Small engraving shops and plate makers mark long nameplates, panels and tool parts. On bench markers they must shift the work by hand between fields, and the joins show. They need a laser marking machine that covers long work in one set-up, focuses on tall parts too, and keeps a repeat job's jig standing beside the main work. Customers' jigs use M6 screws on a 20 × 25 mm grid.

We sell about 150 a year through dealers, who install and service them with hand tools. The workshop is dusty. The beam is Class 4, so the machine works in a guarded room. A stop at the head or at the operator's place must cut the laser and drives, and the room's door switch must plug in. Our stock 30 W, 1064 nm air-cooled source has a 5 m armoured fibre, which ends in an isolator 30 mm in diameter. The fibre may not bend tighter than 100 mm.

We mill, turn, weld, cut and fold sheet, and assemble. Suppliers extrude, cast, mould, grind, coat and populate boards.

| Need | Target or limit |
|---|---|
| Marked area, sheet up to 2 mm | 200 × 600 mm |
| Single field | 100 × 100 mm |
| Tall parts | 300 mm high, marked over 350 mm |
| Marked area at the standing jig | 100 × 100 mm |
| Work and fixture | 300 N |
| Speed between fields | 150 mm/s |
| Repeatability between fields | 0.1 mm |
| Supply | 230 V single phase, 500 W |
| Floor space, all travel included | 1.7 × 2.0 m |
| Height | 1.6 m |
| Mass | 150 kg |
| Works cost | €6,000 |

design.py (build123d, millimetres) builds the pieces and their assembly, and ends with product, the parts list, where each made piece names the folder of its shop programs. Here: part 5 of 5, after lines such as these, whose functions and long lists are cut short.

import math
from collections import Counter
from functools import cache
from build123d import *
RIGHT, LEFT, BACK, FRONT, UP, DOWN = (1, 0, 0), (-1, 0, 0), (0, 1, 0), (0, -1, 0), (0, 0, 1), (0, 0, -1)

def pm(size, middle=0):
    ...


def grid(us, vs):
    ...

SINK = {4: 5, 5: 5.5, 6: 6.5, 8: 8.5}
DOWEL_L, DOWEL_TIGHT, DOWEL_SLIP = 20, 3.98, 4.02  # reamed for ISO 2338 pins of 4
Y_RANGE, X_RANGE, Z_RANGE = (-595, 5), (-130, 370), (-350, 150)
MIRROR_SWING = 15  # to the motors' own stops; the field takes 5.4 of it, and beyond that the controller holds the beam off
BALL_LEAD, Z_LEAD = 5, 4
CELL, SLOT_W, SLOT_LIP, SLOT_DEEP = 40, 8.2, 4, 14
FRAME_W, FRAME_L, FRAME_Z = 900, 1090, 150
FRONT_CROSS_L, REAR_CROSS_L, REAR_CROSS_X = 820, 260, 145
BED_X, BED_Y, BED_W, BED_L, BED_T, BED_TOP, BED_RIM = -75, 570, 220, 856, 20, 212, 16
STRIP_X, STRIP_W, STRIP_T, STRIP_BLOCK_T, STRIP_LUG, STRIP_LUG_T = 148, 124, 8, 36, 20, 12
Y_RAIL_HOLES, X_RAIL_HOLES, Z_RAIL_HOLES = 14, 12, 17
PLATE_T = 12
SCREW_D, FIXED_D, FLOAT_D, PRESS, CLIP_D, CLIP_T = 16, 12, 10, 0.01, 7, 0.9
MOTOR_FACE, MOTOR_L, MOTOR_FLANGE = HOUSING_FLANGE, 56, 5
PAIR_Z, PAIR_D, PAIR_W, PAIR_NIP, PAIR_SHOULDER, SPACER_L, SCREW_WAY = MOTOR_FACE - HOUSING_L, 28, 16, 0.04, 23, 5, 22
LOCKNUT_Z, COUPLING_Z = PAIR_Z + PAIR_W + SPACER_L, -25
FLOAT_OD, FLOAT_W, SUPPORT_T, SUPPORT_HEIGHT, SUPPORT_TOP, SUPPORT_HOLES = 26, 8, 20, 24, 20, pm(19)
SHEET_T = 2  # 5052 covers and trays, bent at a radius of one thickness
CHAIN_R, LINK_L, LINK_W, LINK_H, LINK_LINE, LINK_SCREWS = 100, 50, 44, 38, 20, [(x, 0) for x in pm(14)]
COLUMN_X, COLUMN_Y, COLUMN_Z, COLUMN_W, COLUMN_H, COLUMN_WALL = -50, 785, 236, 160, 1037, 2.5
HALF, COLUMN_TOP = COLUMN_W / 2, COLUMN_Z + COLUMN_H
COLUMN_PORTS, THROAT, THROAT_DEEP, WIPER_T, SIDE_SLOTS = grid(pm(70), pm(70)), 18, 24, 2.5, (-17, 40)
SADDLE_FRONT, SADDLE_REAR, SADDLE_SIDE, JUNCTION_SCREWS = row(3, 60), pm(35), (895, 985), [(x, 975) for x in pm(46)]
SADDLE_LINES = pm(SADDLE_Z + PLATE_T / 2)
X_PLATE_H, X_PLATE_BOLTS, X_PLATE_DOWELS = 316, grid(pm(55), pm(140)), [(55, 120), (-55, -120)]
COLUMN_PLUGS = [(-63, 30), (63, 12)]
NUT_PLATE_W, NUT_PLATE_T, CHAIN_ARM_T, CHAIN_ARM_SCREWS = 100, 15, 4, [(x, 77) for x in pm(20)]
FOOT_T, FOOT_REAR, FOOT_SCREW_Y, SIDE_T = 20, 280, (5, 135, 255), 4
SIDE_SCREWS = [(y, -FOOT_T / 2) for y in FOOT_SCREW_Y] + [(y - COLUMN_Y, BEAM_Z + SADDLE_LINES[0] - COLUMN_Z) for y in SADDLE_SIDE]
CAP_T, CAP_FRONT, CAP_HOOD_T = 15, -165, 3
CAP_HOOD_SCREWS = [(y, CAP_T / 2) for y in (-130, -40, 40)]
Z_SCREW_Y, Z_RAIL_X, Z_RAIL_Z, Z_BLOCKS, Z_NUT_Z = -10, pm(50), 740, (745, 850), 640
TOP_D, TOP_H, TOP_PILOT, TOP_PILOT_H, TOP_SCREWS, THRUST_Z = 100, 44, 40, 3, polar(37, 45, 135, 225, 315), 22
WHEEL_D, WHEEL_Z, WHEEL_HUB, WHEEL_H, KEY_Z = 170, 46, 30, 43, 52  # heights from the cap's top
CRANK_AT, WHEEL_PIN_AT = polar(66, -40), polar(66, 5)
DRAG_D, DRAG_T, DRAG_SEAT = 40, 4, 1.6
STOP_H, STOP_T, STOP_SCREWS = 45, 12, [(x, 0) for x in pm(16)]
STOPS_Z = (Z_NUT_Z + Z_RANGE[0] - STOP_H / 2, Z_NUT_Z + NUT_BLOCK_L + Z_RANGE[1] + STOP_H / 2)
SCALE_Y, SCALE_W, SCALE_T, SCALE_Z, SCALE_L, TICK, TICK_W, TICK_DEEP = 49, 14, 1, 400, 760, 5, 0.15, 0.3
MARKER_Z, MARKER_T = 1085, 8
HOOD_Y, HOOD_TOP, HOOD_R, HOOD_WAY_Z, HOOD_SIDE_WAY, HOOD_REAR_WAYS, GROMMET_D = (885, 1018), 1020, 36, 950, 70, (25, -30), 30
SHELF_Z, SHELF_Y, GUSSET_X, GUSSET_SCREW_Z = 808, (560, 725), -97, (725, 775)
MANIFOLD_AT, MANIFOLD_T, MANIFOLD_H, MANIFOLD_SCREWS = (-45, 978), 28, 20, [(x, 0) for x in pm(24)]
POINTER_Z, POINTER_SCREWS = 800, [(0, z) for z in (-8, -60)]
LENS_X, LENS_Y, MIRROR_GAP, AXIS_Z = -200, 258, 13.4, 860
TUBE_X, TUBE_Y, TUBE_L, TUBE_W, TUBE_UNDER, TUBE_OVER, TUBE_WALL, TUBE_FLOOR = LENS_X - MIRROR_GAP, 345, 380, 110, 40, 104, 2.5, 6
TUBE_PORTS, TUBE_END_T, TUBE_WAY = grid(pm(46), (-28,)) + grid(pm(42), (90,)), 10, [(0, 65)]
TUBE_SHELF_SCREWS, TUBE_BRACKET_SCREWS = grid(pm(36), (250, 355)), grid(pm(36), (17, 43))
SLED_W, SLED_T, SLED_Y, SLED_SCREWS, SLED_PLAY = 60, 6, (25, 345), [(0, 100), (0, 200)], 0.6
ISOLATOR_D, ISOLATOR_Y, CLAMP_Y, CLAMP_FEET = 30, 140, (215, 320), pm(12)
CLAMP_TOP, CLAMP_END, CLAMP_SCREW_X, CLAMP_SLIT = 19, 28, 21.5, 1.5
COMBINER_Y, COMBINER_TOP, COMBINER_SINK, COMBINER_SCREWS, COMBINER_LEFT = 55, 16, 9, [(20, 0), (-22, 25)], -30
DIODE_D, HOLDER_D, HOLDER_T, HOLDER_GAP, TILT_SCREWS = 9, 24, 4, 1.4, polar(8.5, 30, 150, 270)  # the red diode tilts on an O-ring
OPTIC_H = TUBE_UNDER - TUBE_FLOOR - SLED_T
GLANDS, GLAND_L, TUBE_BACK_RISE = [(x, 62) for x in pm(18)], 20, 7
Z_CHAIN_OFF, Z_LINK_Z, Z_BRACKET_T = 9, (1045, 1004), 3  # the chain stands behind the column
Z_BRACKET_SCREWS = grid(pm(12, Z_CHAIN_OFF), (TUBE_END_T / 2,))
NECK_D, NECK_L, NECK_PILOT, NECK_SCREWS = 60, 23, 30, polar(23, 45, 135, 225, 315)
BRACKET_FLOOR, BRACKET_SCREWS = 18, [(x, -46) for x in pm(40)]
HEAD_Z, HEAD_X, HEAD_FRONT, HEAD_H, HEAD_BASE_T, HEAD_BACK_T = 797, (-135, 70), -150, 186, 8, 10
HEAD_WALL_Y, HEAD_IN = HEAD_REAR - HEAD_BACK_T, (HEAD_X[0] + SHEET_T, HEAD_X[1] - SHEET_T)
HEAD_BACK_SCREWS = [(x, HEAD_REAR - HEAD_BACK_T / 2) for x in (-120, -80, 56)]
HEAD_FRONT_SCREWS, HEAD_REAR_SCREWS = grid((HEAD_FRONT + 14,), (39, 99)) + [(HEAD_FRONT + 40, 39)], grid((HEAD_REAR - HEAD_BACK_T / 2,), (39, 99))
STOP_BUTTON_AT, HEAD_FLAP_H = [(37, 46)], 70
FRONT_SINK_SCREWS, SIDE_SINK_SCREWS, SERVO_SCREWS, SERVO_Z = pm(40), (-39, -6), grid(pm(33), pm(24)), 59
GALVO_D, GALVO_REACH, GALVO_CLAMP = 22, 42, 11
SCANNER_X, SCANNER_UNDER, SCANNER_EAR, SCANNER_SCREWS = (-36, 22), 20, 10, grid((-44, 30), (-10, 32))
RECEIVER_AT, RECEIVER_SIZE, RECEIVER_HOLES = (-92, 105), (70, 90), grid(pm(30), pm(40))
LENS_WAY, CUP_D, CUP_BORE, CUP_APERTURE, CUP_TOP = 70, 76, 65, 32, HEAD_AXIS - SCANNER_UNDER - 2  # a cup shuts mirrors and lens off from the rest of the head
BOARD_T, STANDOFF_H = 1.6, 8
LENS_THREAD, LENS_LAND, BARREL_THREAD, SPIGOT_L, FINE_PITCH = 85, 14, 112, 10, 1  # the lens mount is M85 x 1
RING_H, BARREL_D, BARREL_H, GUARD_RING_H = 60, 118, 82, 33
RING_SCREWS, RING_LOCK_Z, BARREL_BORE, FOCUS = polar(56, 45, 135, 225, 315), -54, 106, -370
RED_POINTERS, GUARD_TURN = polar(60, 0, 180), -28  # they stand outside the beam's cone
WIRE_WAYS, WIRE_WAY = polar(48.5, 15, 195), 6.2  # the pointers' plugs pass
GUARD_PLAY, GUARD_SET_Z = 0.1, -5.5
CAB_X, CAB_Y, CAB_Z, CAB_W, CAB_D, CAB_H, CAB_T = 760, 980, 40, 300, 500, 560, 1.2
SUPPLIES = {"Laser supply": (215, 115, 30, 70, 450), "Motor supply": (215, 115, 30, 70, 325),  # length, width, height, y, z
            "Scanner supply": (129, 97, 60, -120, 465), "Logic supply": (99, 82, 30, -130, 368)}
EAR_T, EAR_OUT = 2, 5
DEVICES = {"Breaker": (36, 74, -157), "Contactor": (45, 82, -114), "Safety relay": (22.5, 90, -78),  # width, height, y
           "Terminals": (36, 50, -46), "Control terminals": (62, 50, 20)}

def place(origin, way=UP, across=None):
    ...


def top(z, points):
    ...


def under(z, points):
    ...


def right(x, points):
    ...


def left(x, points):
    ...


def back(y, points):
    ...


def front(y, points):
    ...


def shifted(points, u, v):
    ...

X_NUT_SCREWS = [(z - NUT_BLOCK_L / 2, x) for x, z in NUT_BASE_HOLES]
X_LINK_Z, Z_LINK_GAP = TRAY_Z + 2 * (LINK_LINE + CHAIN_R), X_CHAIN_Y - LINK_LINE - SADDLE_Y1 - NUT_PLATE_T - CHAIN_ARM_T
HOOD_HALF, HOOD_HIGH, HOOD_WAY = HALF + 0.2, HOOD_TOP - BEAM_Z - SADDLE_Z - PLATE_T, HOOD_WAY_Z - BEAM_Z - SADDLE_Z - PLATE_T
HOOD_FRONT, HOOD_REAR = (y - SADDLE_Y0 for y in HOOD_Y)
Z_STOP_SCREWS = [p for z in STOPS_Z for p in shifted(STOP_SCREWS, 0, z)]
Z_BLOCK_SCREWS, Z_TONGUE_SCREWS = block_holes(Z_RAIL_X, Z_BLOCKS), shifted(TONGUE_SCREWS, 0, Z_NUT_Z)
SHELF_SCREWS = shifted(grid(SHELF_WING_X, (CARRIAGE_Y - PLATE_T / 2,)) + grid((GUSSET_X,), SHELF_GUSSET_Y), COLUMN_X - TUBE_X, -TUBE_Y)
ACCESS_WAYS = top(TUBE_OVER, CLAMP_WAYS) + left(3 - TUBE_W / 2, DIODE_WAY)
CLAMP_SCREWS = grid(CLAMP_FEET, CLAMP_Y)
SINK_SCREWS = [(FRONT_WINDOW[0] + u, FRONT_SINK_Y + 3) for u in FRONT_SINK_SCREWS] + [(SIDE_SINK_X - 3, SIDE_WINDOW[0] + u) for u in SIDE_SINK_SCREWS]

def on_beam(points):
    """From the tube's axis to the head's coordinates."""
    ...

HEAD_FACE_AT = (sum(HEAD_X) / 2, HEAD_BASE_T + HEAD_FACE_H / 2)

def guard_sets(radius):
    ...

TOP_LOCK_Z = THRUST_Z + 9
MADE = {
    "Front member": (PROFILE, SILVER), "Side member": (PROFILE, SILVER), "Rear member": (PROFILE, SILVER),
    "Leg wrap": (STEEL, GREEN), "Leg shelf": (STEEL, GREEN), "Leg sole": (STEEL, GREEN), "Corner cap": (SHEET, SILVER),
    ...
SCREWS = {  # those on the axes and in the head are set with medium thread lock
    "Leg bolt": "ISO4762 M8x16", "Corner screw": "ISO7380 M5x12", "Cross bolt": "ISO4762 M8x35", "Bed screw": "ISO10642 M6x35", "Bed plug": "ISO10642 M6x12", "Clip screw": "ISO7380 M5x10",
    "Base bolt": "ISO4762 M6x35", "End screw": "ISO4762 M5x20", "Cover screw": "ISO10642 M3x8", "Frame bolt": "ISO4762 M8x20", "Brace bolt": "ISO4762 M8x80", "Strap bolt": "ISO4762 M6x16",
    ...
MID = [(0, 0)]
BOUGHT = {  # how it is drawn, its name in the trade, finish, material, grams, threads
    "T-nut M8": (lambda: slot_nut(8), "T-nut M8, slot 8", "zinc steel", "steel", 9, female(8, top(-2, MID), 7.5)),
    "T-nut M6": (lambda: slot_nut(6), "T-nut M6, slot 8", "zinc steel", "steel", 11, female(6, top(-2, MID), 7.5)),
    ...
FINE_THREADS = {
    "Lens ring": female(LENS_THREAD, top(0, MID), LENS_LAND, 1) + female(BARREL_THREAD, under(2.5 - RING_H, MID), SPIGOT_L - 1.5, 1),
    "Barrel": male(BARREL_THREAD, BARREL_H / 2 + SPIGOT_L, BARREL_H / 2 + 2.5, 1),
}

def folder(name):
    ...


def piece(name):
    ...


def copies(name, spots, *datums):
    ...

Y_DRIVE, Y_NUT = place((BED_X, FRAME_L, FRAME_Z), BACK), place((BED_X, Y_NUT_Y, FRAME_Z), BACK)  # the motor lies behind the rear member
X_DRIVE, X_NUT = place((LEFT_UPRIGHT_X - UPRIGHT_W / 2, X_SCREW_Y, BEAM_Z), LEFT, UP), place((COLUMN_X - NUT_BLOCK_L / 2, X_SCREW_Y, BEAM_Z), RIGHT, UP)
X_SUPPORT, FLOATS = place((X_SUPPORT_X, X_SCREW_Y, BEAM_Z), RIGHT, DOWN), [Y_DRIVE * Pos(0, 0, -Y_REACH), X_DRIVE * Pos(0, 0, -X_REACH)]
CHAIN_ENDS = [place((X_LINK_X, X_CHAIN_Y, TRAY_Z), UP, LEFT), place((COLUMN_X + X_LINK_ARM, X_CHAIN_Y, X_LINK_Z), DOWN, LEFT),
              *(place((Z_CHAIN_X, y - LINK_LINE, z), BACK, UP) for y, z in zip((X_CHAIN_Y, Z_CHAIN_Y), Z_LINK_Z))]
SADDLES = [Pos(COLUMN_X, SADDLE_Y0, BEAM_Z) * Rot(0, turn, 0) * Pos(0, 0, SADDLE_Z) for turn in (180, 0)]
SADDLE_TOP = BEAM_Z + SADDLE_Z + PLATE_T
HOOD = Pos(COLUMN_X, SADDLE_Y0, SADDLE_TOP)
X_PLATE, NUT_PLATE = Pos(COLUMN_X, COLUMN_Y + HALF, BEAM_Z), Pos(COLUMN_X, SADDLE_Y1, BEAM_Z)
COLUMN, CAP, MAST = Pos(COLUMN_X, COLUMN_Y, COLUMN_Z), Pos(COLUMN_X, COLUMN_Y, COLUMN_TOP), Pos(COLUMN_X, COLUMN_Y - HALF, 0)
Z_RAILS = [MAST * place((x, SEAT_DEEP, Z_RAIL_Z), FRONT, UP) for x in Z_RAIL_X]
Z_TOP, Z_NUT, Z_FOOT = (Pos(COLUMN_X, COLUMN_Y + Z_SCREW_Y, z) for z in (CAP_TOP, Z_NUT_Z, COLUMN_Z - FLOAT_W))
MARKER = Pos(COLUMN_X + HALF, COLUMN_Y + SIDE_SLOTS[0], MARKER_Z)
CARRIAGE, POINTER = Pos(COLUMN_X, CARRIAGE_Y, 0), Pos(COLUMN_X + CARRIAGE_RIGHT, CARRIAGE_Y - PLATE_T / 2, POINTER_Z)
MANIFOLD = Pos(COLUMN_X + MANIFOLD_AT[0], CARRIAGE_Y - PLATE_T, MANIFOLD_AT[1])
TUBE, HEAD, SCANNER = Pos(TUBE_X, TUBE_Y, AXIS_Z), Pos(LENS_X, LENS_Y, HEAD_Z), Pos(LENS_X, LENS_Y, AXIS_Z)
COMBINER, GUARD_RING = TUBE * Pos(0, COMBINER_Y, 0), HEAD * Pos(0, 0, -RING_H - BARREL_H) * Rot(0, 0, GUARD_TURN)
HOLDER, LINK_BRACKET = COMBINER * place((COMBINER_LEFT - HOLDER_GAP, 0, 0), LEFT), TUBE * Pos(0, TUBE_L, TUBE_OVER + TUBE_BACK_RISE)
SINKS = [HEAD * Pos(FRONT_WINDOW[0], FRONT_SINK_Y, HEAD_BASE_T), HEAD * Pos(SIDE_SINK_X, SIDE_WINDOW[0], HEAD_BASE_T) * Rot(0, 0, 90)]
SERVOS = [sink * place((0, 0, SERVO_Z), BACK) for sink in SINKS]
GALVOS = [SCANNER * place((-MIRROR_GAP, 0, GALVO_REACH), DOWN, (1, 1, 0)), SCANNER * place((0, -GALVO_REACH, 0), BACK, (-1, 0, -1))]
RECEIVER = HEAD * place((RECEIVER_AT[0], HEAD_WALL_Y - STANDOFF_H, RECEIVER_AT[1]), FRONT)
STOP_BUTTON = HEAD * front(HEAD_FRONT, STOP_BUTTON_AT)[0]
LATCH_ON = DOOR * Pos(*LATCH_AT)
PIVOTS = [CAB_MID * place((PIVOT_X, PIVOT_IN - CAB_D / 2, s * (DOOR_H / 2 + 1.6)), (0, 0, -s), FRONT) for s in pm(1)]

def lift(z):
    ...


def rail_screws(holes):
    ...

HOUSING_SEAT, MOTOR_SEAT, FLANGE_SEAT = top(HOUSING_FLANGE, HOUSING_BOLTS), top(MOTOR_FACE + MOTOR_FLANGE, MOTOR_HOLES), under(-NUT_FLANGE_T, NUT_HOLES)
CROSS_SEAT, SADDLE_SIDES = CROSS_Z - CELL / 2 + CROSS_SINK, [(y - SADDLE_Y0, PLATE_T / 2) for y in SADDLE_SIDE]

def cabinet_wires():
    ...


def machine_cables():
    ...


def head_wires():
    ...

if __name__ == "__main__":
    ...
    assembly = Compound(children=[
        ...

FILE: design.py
        *copies("Saddle screw", front(SINK[6], grid(SADDLE_FRONT, SADDLE_LINES)), X_PLATE),  # Saddle screw
        *copies("Column screw", back(PLATE_T, X_PLATE_BOLTS), X_PLATE),  # Column screw
        *copies("Dowel", back(-DOWEL_L / 2, X_PLATE_DOWELS), X_PLATE),  # Dowel
        NUT_PLATE * piece("Nut plate"),  # Nut plate
        *copies("Nut plate screw", back(NUT_PLATE_T, grid(SADDLE_REAR, SADDLE_LINES)), NUT_PLATE),  # Nut plate screw
        *copies("X nut screw", back(NUT_PLATE_T - SINK[5], X_NUT_SCREWS), NUT_PLATE),  # X nut screw
        X_NUT * piece("Ball nut"),  # Ball nut
        X_NUT * piece("Nut housing"),  # Nut housing
        *copies("Flange screw", FLANGE_SEAT, X_NUT),  # Flange screw
        NUT_PLATE * Pos(0, NUT_PLATE_T, 0) * piece("Chain arm"),  # Chain arm
        *copies("Chain arm screw", back(NUT_PLATE_T + CHAIN_ARM_T, CHAIN_ARM_SCREWS), NUT_PLATE),  # Chain arm screw
        *copies("Chain end", CHAIN_ENDS[1:3]),  # Chain end
        *copies("Link screw", under(-CHAIN_ARM_T, LINK_SCREWS), CHAIN_ENDS[1]),  # Link screw
        *copies("Link spacer", top(-Z_LINK_GAP, LINK_SCREWS), CHAIN_ENDS[2]),  # Link spacer
        *copies("Spacer screw", under(-Z_LINK_GAP - CHAIN_ARM_T, LINK_SCREWS), CHAIN_ENDS[2]),  # Spacer screw
        Pos(COLUMN_X, JUNCTION_SCREWS[0][1], SADDLE_TOP) * piece("Junction strip"),  # Junction strip
        *copies("Junction screw", top(SADDLE_TOP + EAR_T, shifted(JUNCTION_SCREWS, COLUMN_X, 0))),  # Junction screw
        HOOD * piece("Hood wrap"),  # Hood wrap
        *copies("Hood cheek", [Pos(-HOOD_HALF - SHEET_T, 0, 0), Pos(HOOD_HALF, 0, 0)], HOOD),  # Hood cheek
        *copies("Hood grommet", back(HOOD_REAR, grid(HOOD_REAR_WAYS, (HOOD_WAY,))), HOOD),  # Hood grommet
        *copies("Blind grommet", left(-HOOD_HALF - SHEET_T, [(HOOD_SIDE_WAY, HOOD_WAY)]) + right(HOOD_HALF + SHEET_T, [(HOOD_SIDE_WAY, HOOD_WAY)]), HOOD),  # Blind grommet
        *copies("Hood screw", left(-HOOD_HALF - SHEET_T, SADDLE_SIDES) + right(HOOD_HALF + SHEET_T, SADDLE_SIDES), SADDLES[1]),  # Hood screw
        COLUMN * piece("Column"),  # Column
        *copies("Wiper", [Pos(x, -HALF, 0) for x in pm((THROAT - WIPER_T) / 2)], COLUMN),  # Wiper
        *copies("Column plug", front(-HALF, COLUMN_PLUGS), COLUMN),  # Column plug
        COLUMN * piece("Column foot"),  # Column foot
        *copies("Foot bolt", under(SINK[8] - FOOT_T, COLUMN_PORTS), COLUMN),  # Foot bolt
        Z_FOOT * piece("Float outer"),  # Float outer
        *copies("Side plate", [Pos(-HALF - SIDE_T, 0, 0), Pos(HALF, 0, 0)], COLUMN),  # Side plate
        *copies("Side screw", left(-HALF - SIDE_T, SIDE_SCREWS) + right(HALF + SIDE_T, SIDE_SCREWS), COLUMN),  # Side screw
        *copies("Z rail", Z_RAILS),  # Z rail
        *copies("Rail screw", rail_screws(Z_RAIL_HOLES), *Z_RAILS),  # Rail screw
        *copies("Z stop", [Pos(0, 0, z) for z in STOPS_Z], MAST),  # Z stop
        *copies("Stop screw", front(SINK[6] - STOP_T, Z_STOP_SCREWS), MAST),  # Stop screw
        CAP * piece("Column cap"),  # Column cap
        *copies("Cap bolt", top(CAP_T - SINK[8], COLUMN_PORTS), CAP),  # Cap bolt
        CAP * piece("Cap hood"),  # Cap hood
        CAP * Pos(-HALF - CAP_HOOD_T, 0, 0) * piece("Cap cheek"),  # Cap cheek
        *copies("Cap hood screw", left(-HALF - CAP_HOOD_T, CAP_HOOD_SCREWS) + right(HALF + CAP_HOOD_T, CAP_HOOD_SCREWS), CAP),  # Cap hood screw
        Z_TOP * piece("Bearing housing"),  # Bearing housing
        *copies("Top screw", top(TOP_H - SINK[6], TOP_SCREWS), Z_TOP),  # Top screw
        *copies("Top outer", lift(-TOP_PILOT_H), Z_TOP),  # Top outer
        *copies("Thrust seat", lift(THRUST_Z), Z_TOP),  # Thrust seat
        *copies("Drag ring", lift(TOP_H - DRAG_SEAT), Z_TOP),  # Drag ring
        Pos(COLUMN_X + HALF, COLUMN_Y + SCALE_Y, SCALE_Z) * piece("Height scale"),  # Height scale
        MARKER * piece("Height marker"),  # Height marker
        *copies("Marker screw", right(MARKER_T, MID), MARKER),  # Marker screw
        MARKER * place((0, 0, 0), RIGHT, UP) * piece("T-nut M4"),  # T-nut M4
        # The arm: Z carriage, beam tube and head
        CARRIAGE * Pos(0, 0, SHELF_Z) * piece("Z carriage"),  # Z carriage
        *copies("Rail block", [Pos(z - Z_RAIL_Z, 0, 0) for z in Z_BLOCKS], *Z_RAILS),  # Rail block
        *copies("Block screw", front(SINK[4] - PLATE_T, Z_BLOCK_SCREWS), CARRIAGE),  # Block screw
        Z_NUT * piece("Z nut block"),  # Z nut block
        Z_NUT * piece("Lead nut"),  # Lead nut
        *copies("Flange screw", FLANGE_SEAT, Z_NUT),  # Flange screw
        *copies("Tongue screw", front(SINK[6] - PLATE_T, Z_TONGUE_SCREWS), CARRIAGE),  # Tongue screw
        CARRIAGE * Pos(GUSSET_X, -PLATE_T, SHELF_Z) * piece("Shelf gusset"),  # Shelf gusset
        *copies("Gusset screw", back(0, grid((GUSSET_X,), GUSSET_SCREW_Z)), CARRIAGE),  # Gusset screw
        Pos(TUBE_X, TUBE_Y, SHELF_Z) * piece("Shelf"),  # Shelf
        *copies("Shelf screw", top(-TUBE_UNDER - SINK[6], SHELF_SCREWS), TUBE),  # Shelf screw
        MANIFOLD * piece("Oil manifold"),  # Oil manifold
        *copies("Manifold screw", front(SINK[4] - MANIFOLD_T, MANIFOLD_SCREWS), MANIFOLD),  # Manifold screw
        MANIFOLD * Pos(0, -MANIFOLD_T / 2, MANIFOLD_H / 2) * piece("Oiler"),  # Oiler
        MANIFOLD * Pos(0, -MANIFOLD_T / 2, MANIFOLD_H / 2) * piece("Oiler lid"),  # Oiler lid
        *copies("Oil fitting", under(-MANIFOLD_H / 2, [(0, -MANIFOLD_T / 2)]), MANIFOLD),  # Oil fitting
        POINTER * piece("Height pointer"),  # Height pointer
        *copies("Pointer screw", right(SHEET_T, POINTER_SCREWS), POINTER),  # Pointer screw
        TUBE * piece("Beam tube"),  # Beam tube
        *copies("Tube washer", under(-TUBE_UNDER - PLATE_T, TUBE_SHELF_SCREWS), TUBE),  # Tube washer
        *copies("Tube screw", under(-TUBE_UNDER - PLATE_T - 1, TUBE_SHELF_SCREWS), TUBE),  # Tube screw
        TUBE * piece("Tube front"),  # Tube front
        TUBE * Pos(0, TUBE_L + TUBE_END_T, 0) * piece("Tube back"),  # Tube back
        *copies("Tube end screw", front(SINK[5] - TUBE_END_T, TUBE_PORTS) + back(TUBE_L + TUBE_END_T - SINK[5], TUBE_PORTS), TUBE),  # Tube end screw
        *copies("Fibre gland", back(TUBE_L + TUBE_END_T, MID), TUBE),  # Fibre gland
        *copies("Split gland", back(TUBE_L + TUBE_END_T, GLANDS[:1]), TUBE),  # Split gland
        *copies("Cable gland", back(TUBE_L + TUBE_END_T, GLANDS[1:]), TUBE),  # Cable gland
        *copies("Access plug", ACCESS_WAYS, TUBE),  # Access plug
        LINK_BRACKET * piece("Link bracket"),  # Link bracket
        *copies("Link screw", top(Z_BRACKET_T, Z_BRACKET_SCREWS), LINK_BRACKET),  # Link screw
        CHAIN_ENDS[3] * piece("Chain end"),  # Chain end
        *copies("Chain screw", under(-Z_BRACKET_T, LINK_SCREWS), CHAIN_ENDS[3]),  # Chain screw
        TUBE * Pos(0, 0, -OPTIC_H) * piece("Optics sled"),  # Optics sled
        *copies("Sled screw", under(-TUBE_UNDER, SLED_SCREWS), TUBE),  # Sled screw
        *copies("Isolator clamp", top(0, grid((0,), CLAMP_Y)), TUBE),  # Isolator clamp
        *copies("Clamp foot screw", under(-OPTIC_H - SLED_T, CLAMP_SCREWS), TUBE),  # Clamp foot screw
        *copies("Clamp screw", top(CLAMP_TOP - SINK[4], grid((CLAMP_SCREW_X,), CLAMP_Y)), TUBE),  # Clamp screw
        *copies("Isolator", back(ISOLATOR_Y, MID), TUBE),  # Isolator
        COMBINER * piece("Combiner mount"),  # Combiner mount
        *copies("Combiner screw", top(COMBINER_TOP - COMBINER_SINK, COMBINER_SCREWS), COMBINER),  # Combiner screw
        COMBINER * place((0, 0, 0), (1, 1, 0), UP) * piece("Combiner glass"),  # Combiner glass
        HOLDER * piece("Diode holder"),  # Diode holder
        *copies("Red diode", lift(-10), HOLDER),  # Red diode
        *copies("Diode spring", lift(-HOLDER_GAP / 2), HOLDER),  # Diode spring
        *copies("Diode screw", left(COMBINER_LEFT - HOLDER_GAP - HOLDER_T, TILT_SCREWS), COMBINER),  # Diode screw
        *copies("Cable sleeve", front(-TUBE_END_T, TUBE_WAY), TUBE),  # Cable sleeve
        *copies("Neck", front(-TUBE_END_T, MID), TUBE),  # Neck
        *copies("Neck screw", back(0, NECK_SCREWS), TUBE),  # Neck screw
        TUBE * piece("Head bracket"),  # Head bracket
        *copies("Bracket screw", under(SINK[5] - TUBE_UNDER - BRACKET_FLOOR, TUBE_BRACKET_SCREWS) + front(-TUBE_END_T - NECK_L - HEAD_BACK_T, BRACKET_SCREWS), TUBE),  # Bracket screw
        HEAD * Pos(0, HEAD_WALL_Y, 0) * piece("Head back"),  # Head back
        *copies("Head neck screw", front(HEAD_WALL_Y + SINK[4], on_beam(NECK_SCREWS)), HEAD),  # Head neck screw
        HEAD * piece("Head base"),  # Head base
        *copies("Base screw", under(0, SINK_SCREWS + HEAD_BACK_SCREWS), HEAD),  # Base screw
        SINKS[0] * piece("Front heat sink"),  # Front heat sink
        SINKS[1] * piece("Side heat sink"),  # Side heat sink
        SINKS[0] * piece("Front seal"),  # Front seal
        SINKS[1] * piece("Side seal"),  # Side seal
        HEAD * piece("Lens cup"),  # Lens cup
        *copies("Cup seal", lift(CUP_TOP), HEAD),  # Cup seal
        *copies("Wire bung", top(HEAD_BASE_T, WIRE_WAYS), HEAD),  # Wire bung
        *copies("Servo board", SERVOS),  # Servo board
        *copies("Servo screw", top(EAR_T, SERVO_SCREWS), *SERVOS),  # Servo screw
        SCANNER * piece("Scanner block"),  # Scanner block
        *copies("Scanner screw", front(HEAD_WALL_Y - SCANNER_EAR, SCANNER_SCREWS), SCANNER),  # Scanner screw
        *copies("Galvo", GALVOS),  # Galvo

        *copies("Galvo screw", left(-MIRROR_GAP - GALVO_D / 2 - 10, [(0, GALVO_REACH - GALVO_CLAMP)]) + right(GALVO_D / 2 + 10, [(GALVO_CLAMP - GALVO_REACH, 0)]), SCANNER),  # Galvo screw
        *copies("Standoff", top(-STANDOFF_H, RECEIVER_HOLES), RECEIVER),  # Standoff
        RECEIVER * piece("Receiver board"),  # Receiver board
        *copies("Board screw", top(BOARD_T, RECEIVER_HOLES), RECEIVER),  # Board screw
        HEAD * piece("Head cover"),  # Head cover
        HEAD * Pos(HEAD_X[0], 0, 0) * piece("Head flap"),  # Head flap
        HEAD * Pos(HEAD_IN[0], 0, HEAD_FLAP_H) * piece("Flap seal"),  # Flap seal
        *copies("Head front", front(HEAD_FRONT, [HEAD_FACE_AT]), HEAD),  # Head front
        *copies("Clinch nut M3", right(HEAD_IN[0] + SHEET_T, HEAD_FRONT_SCREWS) + left(HEAD_IN[1] - SHEET_T, HEAD_FRONT_SCREWS), HEAD),  # Clinch nut M3
        *copies("Head screw", [s for at in (HEAD_FRONT_SCREWS, HEAD_REAR_SCREWS) for s in left(HEAD_X[0], at) + right(HEAD_X[1], at)], HEAD),  # Head screw
        STOP_BUTTON * piece("Stop ring"),  # Stop ring
        *copies("Stop switch", lift(1), STOP_BUTTON),  # Stop switch
        *copies("Stop mushroom", lift(17), STOP_BUTTON),  # Stop mushroom
        *copies("Switch nut", under(-SHEET_T, MID), STOP_BUTTON),  # Switch nut
        HEAD * piece("Lens ring"),  # Lens ring
        *copies("Ring screw", top(HEAD_BASE_T, RING_SCREWS), HEAD),  # Ring screw
        HEAD * piece("Lens"),  # Lens
        HEAD * piece("Lens front glass"),  # Lens front glass
        HEAD * piece("Lens rear glass"),  # Lens rear glass
        *copies("Barrel", lift(-RING_H - BARREL_H / 2), HEAD),  # Barrel
        *copies("Barrel screw", front(-60, [(0, RING_LOCK_Z)]), HEAD),  # Barrel screw
        GUARD_RING * piece("Guard ring"),  # Guard ring
        *copies("Guard ring screw", guard_sets((BARREL_THREAD - GUARD_PLAY) / 2 + 10), GUARD_RING),  # Guard ring screw
        *copies("Red pointer", under(-GUARD_RING_H, RED_POINTERS), GUARD_RING),  # Red pointer
        # What turns: the two ball screws, the lead screw and the mirrors
        Y_DRIVE * piece("Y ball screw"),  # Y ball screw
        X_DRIVE * piece("X ball screw"),  # X ball screw
        *copies("Pair inner", lift(PAIR_Z), Y_DRIVE, X_DRIVE),  # Pair inner
        *copies("Bearing spacer", lift(PAIR_Z + PAIR_W), Y_DRIVE, X_DRIVE),  # Bearing spacer
        *copies("Locknut", lift(LOCKNUT_Z), Y_DRIVE, X_DRIVE),  # Locknut
        *copies("Coupling", lift(COUPLING_Z), Y_DRIVE, X_DRIVE),  # Coupling
        *copies("Motor hub", lift(COUPLING_Z), Y_DRIVE, X_DRIVE),  # Motor hub
        *copies("Stepper rotor", lift(MOTOR_FACE), Y_DRIVE, X_DRIVE),  # Stepper rotor
        *copies("Float inner", lift(-FLOAT_W / 2), *FLOATS),  # Float inner
        *copies("Bearing clip", lift(-FLOAT_W / 2 - CLIP_T), *FLOATS),  # Bearing clip
        Z_TOP * piece("Lead screw"),  # Lead screw
        Z_FOOT * piece("Float inner"),  # Float inner
        *copies("Bearing clip", lift(-CLIP_T), Z_FOOT),  # Bearing clip
        *copies("Top inner", lift(-TOP_PILOT_H), Z_TOP),  # Top inner
        *copies("Thrust washer", lift(THRUST_Z), Z_TOP),  # Thrust washer
        *copies("Locknut", lift(TOP_LOCK_Z), Z_TOP),  # Locknut
        Z_TOP * piece("Wheel key"),  # Wheel key
        *copies("Handwheel", lift(WHEEL_Z), Z_TOP),  # Handwheel
        *copies("Wheel washer", lift(WHEEL_Z + WHEEL_HUB), Z_TOP),  # Wheel washer
        *copies("Wheel screw", lift(WHEEL_Z + WHEEL_HUB + 1.5), Z_TOP),  # Wheel screw
        *copies("Crank handle", top(WHEEL_Z + WHEEL_H, CRANK_AT), Z_TOP),  # Crank handle
        *copies("Turn marker", top(WHEEL_Z + WHEEL_H - 12, WHEEL_PIN_AT), Z_TOP),  # Turn marker
        *copies("Galvo rotor", GALVOS),  # Galvo rotor
        *copies("Mirror", GALVOS),  # Mirror
    ])

    tally, placed = Counter(), {}
    for child in assembly.children:
        tally[child.label] += 1
        placed[f"{child.label}-{tally[child.label]}"] = child.location
    listed = list(placed)

    def n(name, first=None, last=None):
        """The copies of a piece: all, one, or from first to last."""
        return [f"{name}-{k}" for k in range(first or 1, (last or first or tally[name]) + 1)]

    def stretch(first, stop):
        return listed[listed.index(first):listed.index(stop)]

    def at(spot):
        return [round(v, 2) + 0.0 for v in spot.position]

    def way(spot):
        return tuple(round(v, 4) + 0.0 for v in spot.z_axis.direction)

    def put(names, side=None, travel=60):
        return [{"put": names, **({"from": side, "travel": travel} if side else {})}]

    def fit(names, travel=60):
        """Each comes down its own axis."""
        return [step for side in dict.fromkeys(way(placed[c]) for c in names) for step in put([c for c in names if way(placed[c]) == side], side, travel)]

    def steer(name, *path):
        return [{"put": [name], "path": path}]

    def group(name, side, travel, *steps):
        return [{"group": name, "steps": sum(steps, [])}, *put(["@" + name], side, travel)]

    def of(section, name):
        """The copies of a piece in a stretch of the assembly."""
        return [c for c in n(name) if c in section]

    def nuts_of(member):
        """The T-nuts in a member of the frame: 0 is the front one, then left, right and rear, then the front and the rear cross."""
        def host(p):
            gaps = [p.Y, FRAME_W / 2 + p.X, FRAME_W / 2 - p.X, FRAME_L - p.Y]
            return gaps.index(min(gaps)) if min(gaps) < 2 * CELL else 4 + (p.Y > FRAME_L / 2)
        return [c for c in n("T-nut M8") + n("T-nut M6") + n("T-nut M5") if host(placed[c].position) == member]

    def each(name, count, k):
        """The k-th set of so many copies."""
        return n(name, count * (k - 1) + 1, count * k)

    def against(direction):
        return tuple(round(-v, 4) + 0.0 for v in direction)

    def float_bearing(k):
        clip = placed[f"Bearing clip-{k}"]
        return put(n("Float inner", k) + n("Float outer", k), against(way(clip))) + put(n("Bearing clip", k), against(clip.x_axis.direction), 20)

    def screw_set(k, shaft, housing):
        return put([shaft, f"Ball nut-{k}"]) + fit(n(housing), 650) + fit(each("Flange screw", 4, k)) + float_bearing(k)

    def drive_end(k):
        out = way(placed[f"Drive housing-{k}"])
        return (group(f"drive {k}", out, 80, put(n("Drive housing", k)), put(n("Pair inner", k) + n("Pair outer", k), against(out)), put(n("Retainer", k), against(out)), fit(each("Retainer screw", 4, k)))
                + fit(each("Housing bolt", 4, k)) + fit(n("Bearing spacer", k)) + fit(n("Locknut", k)) + fit(n("Coupling", k))
                + group(f"motor {k}", out, 60, put(n("Stepper", k) + n("Stepper rotor", k)), put(n("Motor hub", k), against(out))) + fit(each("Motor screw", 4, k)))

    def foot(k, stud):
        return group(f"foot {k}", DOWN, 60, put([f"Foot pad-{k}", stud]), put(n("Foot nut", k), UP))

    def earth(k, lug=None):
        return fit(n("Earth lug", lug or k)) + fit(n("Earth washer", lug or k)) + fit(n("Earth nut", k))

    def leg(k):
        return group(f"leg {k}", DOWN, 100, put(n("Leg wrap", k)), put(n("Leg shelf", k), UP, 100), put(n("Leg sole", k), DOWN)) + fit(each("Leg bolt", 4, k), 24) + foot(k, f"Leg stud-{k}")

    DRIVEN_SCREWS = {"y screw": "Y ball screw-1", "x screw": "X ball screw-1"}
    BASE_SET, PORTAL_SET, TABLE_SET = stretch("Table base-1", "Tie plate-1"), stretch("Tie plate-1", "Cabinet floor-1"), stretch("Table carriage-1", "Saddle-1")
    CARRIAGE_SET, ARM_SET = stretch("Saddle-1", "Z carriage-1"), stretch("Z carriage-1", "Y ball screw-1")
    LUG_HOSTS = dict(zip(n("Weld lug"), ["Cabinet floor-1", "Cabinet top-1", *3 * ["Front post-1"], *2 * ["Front post-2"], *2 * ["Front post-1"], *2 * ["Rear post-1"]]))
    base_steps = [
        put(n("Rear member")), put(nuts_of(3), RIGHT, FRAME_W), fit(n("Earth washer", 5)), fit(n("Earth lug", 5)), fit(n("Earth screw")),
        group("table axis", FRONT, 150, put(n("Table base")), fit(n("Y rail")), fit(of(BASE_SET, "Rail screw")), put(of(TABLE_SET, "Rail block"), BACK, 260),
              group("y screw", UP, 80, screw_set(1, "Y ball screw-1", "Table nut housing")), put(n("Table carriage"), UP), fit(of(TABLE_SET, "Block screw") + n("Y nut screw")),
              *(group(f"base end {k}", side, 100, put(n("Base end", k)), fit(n("Buffer", k))) for k, side in ((1, FRONT), (2, BACK))), fit(n("End screw")),
              fit(of(BASE_SET, "Limit switch")), fit(of(BASE_SET, "Limit nut"))),
        drive_end(1),
        *(group(f"side {k}", side, 100, put(n("Side member", k)), put(nuts_of(k), FRONT, FRAME_L)) for k, side in ((1, LEFT), (2, RIGHT))),
        group("front side", FRONT, 100, put(n("Front member")), put(nuts_of(0), RIGHT, FRAME_W)),
        *(leg(k) for k in range(1, 5)), fit(n("Corner cap")), fit(n("Corner screw")),
        group("front cross", DOWN, 60, put(n("Front cross")), put(nuts_of(4), RIGHT, 400)),
        group("rear cross", DOWN, 60, put(n("Rear cross")), put(nuts_of(5), RIGHT, REAR_CROSS_L)), fit(n("Cross bolt") + n("Base bolt")),
        group("tie", DOWN, 60, put(n("Tie plate")), fit(n("Dowel", 1, 6))), fit(n("Frame bolt") + n("Tie screw")), put(n("Upright brace"), UP, 120), fit(n("Brace bolt"), 90),
        group("conduit", UP, 120, put(n("Conduit")), put(n("Pipe clip", 1), FRONT), put(n("Pipe clip", 2), BACK)), fit(n("Clip screw")), fit(n("Strip block")), fit(n("Strip bolt")),
        fit(n("Screw cover")), fit(n("Cover screw") + n("Bed slide")), fit(n("Bed")), fit(n("Bed screw") + n("Bed plug")),
        group("strip", UP, 60, put(n("Fixture strip")), put(n("Strip bearer"), DOWN), fit(n("Bearer screw"))), fit(n("Strip screw")),
    ]
    portal_steps = [
        group("portal", UP, 150, put(n("Beam")), fit(n("Dowel", 7, 10)), put(n("Harness clamp"), RIGHT), fit(n("Harness screw")),
              fit(n("X rail")), fit(of(PORTAL_SET, "Rail screw")), put(of(CARRIAGE_SET, "Rail block"), LEFT, 350),
              group("x screw", BACK, 100, screw_set(2, "X ball screw-1", "Nut housing"), put(n("Screw support"), RIGHT)), fit(n("X support bolt")),
              fit(n("Limit bracket")), fit(n("Limit bolt")), fit(of(PORTAL_SET, "Limit switch") + of(PORTAL_SET, "Buffer")), fit(of(PORTAL_SET, "Limit nut")),
              group("left post", LEFT, 120, put(n("Left upright")), fit(n("Wall grommet", 1, 2))), group("right post", RIGHT, 60, put(n("Right upright")), fit(n("Wall grommet", 3))),
              fit(n("Beam bolt")), drive_end(2), put(n("Knee cleat"), LEFT), fit(n("Cleat screw")), put(n("Knee"), FRONT), fit(n("Knee screw")),
              fit(n("Plug base") + n("Plug hood")), fit(n("Plug screw") + n("Split gland", 1)), fit(n("Upright cap")), fit(n("Upright cap screw"))),
        fit(n("Tie bolt") + n("Brace screw")), put(n("Motor cover"), FRONT, 130), fit(n("Motor cover screw")),
        fit(n("Saddle")), fit(of(CARRIAGE_SET, "Block screw")), put(n("X plate"), FRONT), fit(n("Saddle screw")),
        put(n("Nut plate"), BACK), fit(n("Nut plate screw") + n("X nut screw")),
    ]
    column_steps = [
        group("column", FRONT, 250, put(n("Column")), fit(of(CARRIAGE_SET, "Dowel")), put(n("Wiper"), FRONT), fit(n("Z rail")), fit(of(CARRIAGE_SET, "Rail screw")), put(of(ARM_SET, "Rail block"), UP, 560), put(n("T-nut M4"), UP, 220),
              group("lead screw", UP, 1100, put(["Lead screw-1", "Lead nut-1"]), fit(n("Z nut block"), 760), fit(of(ARM_SET, "Flange screw")), float_bearing(3)),
              put(n("Z stop"), FRONT), fit(n("Stop screw") + n("Column plug")), put(n("Column foot"), DOWN), fit(n("Foot bolt")), fit(n("Column cap"), 120), fit(n("Cap bolt")),
              fit(["Top inner-1", "Top outer-1"], 100), fit(n("Bearing housing"), 100), fit(n("Top screw")), fit(["Thrust seat-1", "Thrust washer-1"]), fit(n("Locknut", 3) + n("Drag ring")),
              put(n("Wheel key"), RIGHT, 10), fit(n("Handwheel")), fit(n("Wheel washer")), fit(n("Wheel screw") + n("Crank handle") + n("Turn marker")),
              put(n("Cap hood"), RIGHT, 180), put(n("Cap cheek"), LEFT), fit(n("Cap hood screw")), put(n("Height scale") + n("Height marker"), RIGHT), fit(n("Marker screw"))),
        fit(n("Column screw")), put(n("Side plate", 1), LEFT), put(n("Side plate", 2), RIGHT), fit(n("Side screw")),
        fit(n("Junction strip")), fit(n("Junction screw")),
        group("hood", UP, 60, put(n("Hood wrap")), put(n("Hood cheek"), UP, 160), fit(n("Hood grommet") + n("Blind grommet"))), fit(n("Hood screw")),
        group("chain arm", BACK, 60, put(n("Chain arm")), fit(n("Link spacer")), fit(of(CARRIAGE_SET, "Chain end")), fit(of(CARRIAGE_SET, "Link screw") + n("Spacer screw"))), fit(n("Chain arm screw")),
        put(n("Tray spacer"), BACK), group("tray", BACK, 60, put(n("Chain tray")), fit(of(PORTAL_SET, "Chain end")), fit(of(PORTAL_SET, "Chain screw"))), fit(n("Tray screw")),
        group("guard", RIGHT, 60, put(n("Cable guard")), fit(n("Loom clamp")), fit(n("Loom screw"))), fit(n("Guard screw")),
    ]
    head_steps = [
        put(n("Head back"), FRONT), fit(n("Head neck screw") + n("Bracket screw", 5, 6)),
        group("scanner", FRONT, 60, put(n("Scanner block")),
              *(group(f"galvo {k}", side, 70, put([f"Galvo-{k}", f"Galvo rotor-{k}"]), fit(n("Mirror", k))) for k, side in ((1, UP), (2, FRONT))), fit(n("Galvo screw"))),
        fit(n("Scanner screw") + n("Standoff", 5, 8)), fit(n("Receiver board")), fit(n("Board screw", 5, 8)),
        group("head floor", DOWN, 130, put(n("Head base")), put(n("Lens ring"), DOWN), fit(n("Ring screw")), fit(n("Lens cup")), fit(n("Cup seal")),
              put(["Lens-1", "Lens front glass-1", "Lens rear glass-1"], DOWN, 140), put(n("Barrel"), DOWN, 100), put(n("Guard ring"), DOWN),
              fit(n("Red pointer") + n("Guard ring screw") + n("Barrel screw") + n("Wire bung")),
              *(group(f"servo {k}", UP, 60, put([f"{face} heat sink-1"]), fit(n(f"{face} seal")), fit(n("Servo board", k)), fit(each("Servo screw", 4, k))) for k, face in ((1, "Front"), (2, "Side"))),
              fit(n("Base screw", 1, 4))),
        fit(n("Base screw", 5, 7)),
        group("head front", FRONT, 80, put(n("Head front")), fit(of(ARM_SET, "Clinch nut M3"), 20), fit(n("Stop ring")), fit(n("Stop switch") + n("Stop mushroom")), fit(of(ARM_SET, "Switch nut"))),
        group("head cover", UP, 200, put(n("Head cover")), put(n("Flap seal"), RIGHT, 20)), put(n("Head flap"), LEFT), fit(n("Head screw")),
    ]
    arm_steps = [
        put(n("Z carriage"), FRONT), fit(of(ARM_SET, "Block screw") + n("Tongue screw")), put(n("Shelf gusset"), FRONT), fit(n("Gusset screw")), fit(n("Shelf")), fit(n("Shelf screw")),
        put(n("Oil manifold"), FRONT), fit(n("Manifold screw")), fit(n("Oiler") + n("Oiler lid") + n("Oil fitting")), put(n("Height pointer"), RIGHT), fit(n("Pointer screw")),
        group("tube and head", UP, 60, put(n("Beam tube")),
              group("optics", BACK, TUBE_L, put(n("Optics sled")), fit(n("Isolator clamp")), fit(n("Clamp foot screw")), fit(n("Combiner mount")), fit(n("Combiner screw")), put(n("Combiner glass"), UP),
                    group("red light", LEFT, 30, put(n("Diode holder")), fit(n("Red diode")), put(n("Diode spring"), RIGHT, 20)), fit(n("Diode screw"))),
              fit(n("Sled screw")), group("neck", FRONT, 60, put(n("Tube front")), fit(n("Neck") + n("Cable sleeve")), fit(n("Neck screw"))), put(n("Tube back"), BACK), fit(n("Tube end screw")),
              put(n("Head bracket"), DOWN), fit(n("Bracket screw", 1, 4)), *head_steps,
              fit(n("Isolator"), 280), fit(n("Clamp screw"), 120),  # the isolator comes from the cabinet on its fibre; the chains and clamps open to take that
              fit(n("Access plug") + n("Fibre gland") + of(ARM_SET, "Split gland") + n("Cable gland")),
              group("link", UP, 60, put(n("Link bracket")), fit(of(ARM_SET, "Chain end")), fit(of(ARM_SET, "Chain screw"))), fit(of(ARM_SET, "Link screw"))),
        fit(n("Tube washer")), fit(n("Tube screw")),
    ]
    cabinet_steps = [group(
        "cabinet", RIGHT, 200, put(n("Cabinet floor")), fit(n("Weld nut") + n("Earth stud", 1) + n("Weld lug", 1)),
        *(group(f"post {k}", UP, 60, put([post]), put([lug for lug, host in LUG_HOSTS.items() if host == post], UP, CAB_H)) for k, post in enumerate(n("Front post") + n("Rear post", 1), 1)),
        put(n("Rear post", 2), UP), group("roof", UP, 60, put(n("Cabinet top")), fit(n("Weld lug", 2))), earth(1),
        put(n("Cabinet strap"), DOWN), fit(n("Strap screw")), fit(n("Stop nut M4", 1, 2), 20), group("filter", DOWN, 20, put(n("Air filter")), fit(n("Filter magnet"))),
        group("mounting plate", RIGHT, CAB_W, put(n("Mounting plate")), fit(n("Clinch nut M4") + n("Clinch nut M3", 1, 4)),
              fit([f"{name}-1" for name in SUPPLIES] + n("Stepper driver") + n("DIN rail") + n("Wire duct") + n("Standoff", 1, 4)),
              fit(n("Unit screw")), fit([f"{name}-1" for name in DEVICES] + n("Input board")), fit(n("Board screw", 1, 4))), fit(n("Lug washer")), fit(n("Lug screw", 1, 4)),
        fit(n("Source spacer")), put(n("Laser source"), BACK, CAB_W), fit(n("Source screw")), *(foot(k + 4, f"Cabinet stud-{k}") for k in range(1, 5)),
        group("controller", FRONT, 100, put(n("Controller panel")), fit(n("Controller")), fit(n("Controller screw"))), fit(n("Lug screw", 5, 8)),
        put(n("Door washer"), UP, 10), group("door leaf", FRONT, 60, put(n("Door")), fit(n("Earth stud", 5)), earth(5, 6), fit(["Latch plate-1", "Latch handle-1"]), fit(n("Latch screw"))),
        *(steer(f"Door pivot-{k}", (0, 0, rise), (0, 60, 0), (100, 0, 0)) for k, rise in ((1, 200), (2, -200))), steer("Latch cam-1", (0, 6, 0), (60, 0, 0), (0, 40, 0), (CAB_W, 0, 0)), fit(n("Cam screw"), 15),
        group("rear wall", BACK, 60, put(n("Rear panel")), fit(n("Earth stud", 2)), earth(2), put(n("Fan") + n("Mains inlet") + n("Vent seal"), FRONT),
              fit(["Key switch-1", *n("Socket"), *n("Rear gland"), *n("Fan screw"), *n("Inlet screw")]),
              fit(n("Socket nut") + n("Switch nut", 1) + n("Gland nut") + n("Stop nut M3") + n("Stop nut M4", 3, 10))),
        group("right wall", RIGHT, 60, put(n("Right panel")), fit(n("Earth stud", 3)), earth(3)),
        group("left wall", LEFT, 20, put(n("Left panel")), fit(n("Earth stud", 4)), earth(4), fit(n("Side grommet"))), fit(n("Panel screw"), 12),
        group("pendant", BACK, 60, put(n("Pendant") + n("Pendant stop")), put(n("Pendant magnet"), FRONT)), fit(n("Pendant plug") + n("Guard plug") + n("Socket cap"))), fit(n("Strap washer")), fit(n("Strap bolt"))]

    pieces = {name: {"folder": folder(name), "material": material, "finish": finish} for name, (material, finish) in MADE.items()}
    pieces |= {name: {"bought": size} for name, size in SCREWS.items()}
    pieces |= {name: dict(zip(("bought", "finish", "material", "grams", "threads"), words)) for name, (_, *words) in BOUGHT.items()}
    for name, threads in FINE_THREADS.items():
        pieces[name]["threads"] = threads

    def mark(angle):
        return {"light": True, "move": {"mirror 1": angle, "mirror 2": -angle}, "seconds": 0.35}

    product = {
        "name": "Gantry laser marker", "yearly": 150, "pieces": pieces,
        "bodies": {
            "frame": stretch("Front member-1", "Door-1"),
            "door": stretch("Door-1", "Latch handle-1"),
            "latch": stretch("Latch handle-1", "Table carriage-1"),
            "table": TABLE_SET,
            "carriage": CARRIAGE_SET,
            "arm": ARM_SET,
            **{body: [shaft, *(f"{name}-{k}" for name in ("Pair inner", "Bearing spacer", "Locknut", "Coupling", "Motor hub", "Stepper rotor", "Float inner", "Bearing clip"))]
               for k, (body, shaft) in enumerate(DRIVEN_SCREWS.items(), 1)},
            "handwheel": stretch("Lead screw-1", "Galvo rotor-1"),
            **{f"mirror {k}": [f"Galvo rotor-{k}", f"Mirror-{k}"] for k in (1, 2)},
        },
        "joins": [
            *([f"Leg {part}-{k}", f"Leg wrap-{k}", "weld"] for part in ("shelf", "sole") for k in range(1, 5)),
            *([post, tray, "weld"] for post in n("Front post") + n("Rear post") for tray in ("Cabinet floor-1", "Cabinet top-1")),
            *([cheek, "Hood wrap-1", "weld"] for cheek in n("Hood cheek")),
            *([stud, "Cabinet floor-1", "weld"] for stud in n("Weld nut")),
            *([stud, host + "-1", "weld"] for stud, host in zip(n("Earth stud"), ("Cabinet floor", "Rear panel", "Right panel", "Left panel", "Door"))),
            *([clinch, "Mounting plate-1", "press"] for clinch in n("Clinch nut M4") + n("Clinch nut M3", 1, 4)), *([clinch, "Head front-1", "press"] for clinch in of(ARM_SET, "Clinch nut M3")),
            *([lug, host, "weld"] for lug, host in LUG_HOSTS.items()),
            *([f"Coupling-{k}", shaft, "clamp"] for k, shaft in enumerate(DRIVEN_SCREWS.values(), 1)), *([f"Motor hub-{k}", f"Stepper rotor-{k}", "clamp"] for k in (1, 2)),
            *([dowel, host, "press"] for dowel, host in zip(n("Dowel"), 6 * ["Tie plate-1"] + 4 * ["Beam-1"] + 2 * ["Column-1"])),
            *([clip, "Conduit-1", "clamp"] for clip in n("Pipe clip")),
            *([f"{seal} seal-1", f"{host}-1", "glue"] for seal, host in (("Front", "Front heat sink"), ("Side", "Side heat sink"), ("Cup", "Lens cup"), ("Flap", "Head cover"), ("Vent", "Rear panel"))),
            ["Red diode-1", "Diode holder-1", "glue"],
            *(join for name, holder, steel in (("Pendant magnet", "Pendant-1", "Rear panel-1"), ("Filter magnet", "Air filter-1", "Cabinet floor-1"))
              for magnet in n(name) for join in ([magnet, holder, "glue"], [magnet, steel, "magnet"])),
            *([f"Float inner-{k}", shaft, "press"] for k, shaft in enumerate([*DRIVEN_SCREWS.values(), "Lead screw-1"], 1)),
            ["Top inner-1", "Lead screw-1", "press"], ["Top outer-1", "Bearing housing-1", "press"], ["Turn marker-1", "Handwheel-1", "glue"],
            *([clamp, "Isolator-1", "clamp"] for clamp in n("Isolator clamp")),
            *([strip, "Column-1", "glue"] for strip in n("Wiper") + n("Height scale")), ["Drag ring-1", "Bearing housing-1", "glue"],
            *([f"Mirror-{k}", f"Galvo rotor-{k}", "glue"] for k in (1, 2)), ["Combiner glass-1", "Combiner mount-1", "glue"],
            *([f"{name}-1", "DIN rail-1", "snap"] for name in DEVICES),
        ],
        "joints": [
            {"name": "y", "type": "slide", "on": "frame", "moves": "table", "at": at(Y_NUT), "axis": BACK, "range": Y_RANGE},
            {"name": "x", "type": "slide", "on": "frame", "moves": "carriage", "at": at(X_NUT), "axis": RIGHT, "range": X_RANGE},
            {"name": "z", "type": "slide", "on": "carriage", "moves": "arm", "at": at(Z_NUT), "axis": UP, "range": Z_RANGE, "holds_by": ["Lead nut-1", "Lead screw-1"]},  # the felt ring under the handwheel drags too
            *({"name": body, "type": "hinge", "on": "frame", "moves": body, "at": at(drive), "axis": way(drive)} for body, drive in zip(DRIVEN_SCREWS, (Y_DRIVE, X_DRIVE))),
            {"name": "handwheel", "type": "hinge", "on": "carriage", "moves": "handwheel", "at": at(Z_TOP), "axis": UP},
            *({"name": f"mirror {k}", "type": "hinge", "on": "arm", "moves": f"mirror {k}", "at": at(motor), "axis": way(motor), "range": pm(MIRROR_SWING)} for k, motor in enumerate(GALVOS, 1)),
            {"name": "door", "type": "hinge", "on": "frame", "moves": "door", "at": at(PIVOTS[0]), "axis": UP, "range": (0, 120), "after": {"latch": 90}, "holds_by": "hand"},
            {"name": "latch", "type": "hinge", "on": "door", "moves": "latch", "at": at(LATCH_ON), "axis": way(LATCH_ON), "range": (0, 90), "holds_by": ["Latch plate-1", "Latch handle-1"]},
        ],
        "couples": [
            {"follows": "y screw", "drive": "y", "ratio": -360 / BALL_LEAD, "between": ["Y ball screw-1", "Ball nut-1"], "unit": True},
            {"follows": "x screw", "drive": "x", "ratio": 360 / BALL_LEAD, "between": ["X ball screw-1", "Ball nut-2"], "unit": True},
            {"follows": "handwheel", "drive": "z", "ratio": -360 / Z_LEAD, "between": ["Lead screw-1", "Lead nut-1"], "unit": True},
        ],
        "stops": [
            {"joint": "y", "at": Y_RANGE[0], "between": ["Table carriage-1", "Buffer-1"]}, {"joint": "y", "at": Y_RANGE[1], "between": ["Table carriage-1", "Buffer-2"]},
            {"joint": "x", "at": X_RANGE[0], "between": ["Nut plate-1", "Buffer-3"]}, {"joint": "x", "at": X_RANGE[1], "between": ["Nut plate-1", "Buffer-4"]},
            {"joint": "z", "at": Z_RANGE[0], "between": ["Z nut block-1", "Z stop-1"]}, {"joint": "z", "at": Z_RANGE[1], "between": ["Z nut block-1", "Z stop-2"]},
        ],
        "drives": [
            *({"joint": axis, "by": [f"Stepper-{k}", f"Stepper rotor-{k}"], "rated": 376, "peak": 750, "speed": 150} for k, axis in enumerate("yx", 1)),
            *({"joint": f"mirror {k}", "by": [f"Galvo-{k}", f"Galvo rotor-{k}"], "rated": 0.02, "peak": 0.1, "speed": 1250} for k in (1, 2)),
        ],
        "tools": [{"on": "Lens-1", "at": at(HEAD * Pos(0, 0, FOCUS)), "payload_kg": 8}],
        # Rails, all fed from the fused inlet (230 V, 2.2 A) through the breaker:
        #   24 V 14.6 A, behind the contactor: the laser source (10 A).
        #   36 V 9.7 A, behind the contactor: two DM542, each with one stepper (3 A a phase, 2 A drawn). No axis has a brake or an encoder.
        #   Dual 15 V 7 A, behind the contactor: control terminals, scanner cable (four pairs and 3 x 1.5 mm2), junction strip (8 A), receiver board (VH plugs, 10 A),
        #     two servo boards (3 A peak each), and from each a mirror motor with its position sensor; 5 V from the receiver for the red lights.
        #   5 V 4 A: the controller and the pendant. 24 V 1 A: two fans, the input board with its four limit switches, the safety relay and the contactor's coil.
        # The stop circuit: 24 V, key switch, safety relay. Each of its two channels passes the guard socket, the pendant's stop and the head's stop; the pendant's start button
        #   resets it through the contactor's mirror contact. Its first contact feeds the coil, whose other end is on 0 V: that cuts the laser and all drives. The second opens
        #   the source's interlock; the third is spare. At a stop its break contact draws input 5 and both drivers' ENA- to 0 V, with ENA+ on 24 V: a DM542 shuts off
        #   when that input is fed. The controller drops the job, and homes again before the next.
        # Earth: from the inlet to the floor's stud, and on to the door, each panel, the supplies and the machine's frame.
        "cables": cabinet_wires() + machine_cables() + head_wires(),
        "order": sum(base_steps + portal_steps + column_steps + cabinet_steps + arm_steps, []),
        "show": [
            {"move": {"z": BED_TOP - HEAD_Z - FOCUS, "x": BED_X - LENS_X - 55}, "seconds": 1.2}, mark(4), mark(-4),
            {"move": {"y": -220, "x": BED_X - LENS_X + 55}, "seconds": 1.2}, mark(4), {"move": {"y": -440}, "seconds": 1.2}, mark(-4),
            {"move": {"x": STRIP_X - LENS_X}, "seconds": 1}, mark(4),
            {"move": {"x": 0, "y": 0, "z": 0, "mirror 1": 0, "mirror 2": 0}, "seconds": 1.4},
        ],
        "carries": [{"on": ["Bed-1"], "newtons": 300}],
        "spec": {"grams": 120000, "volts": 230, "watts": 500},
    }
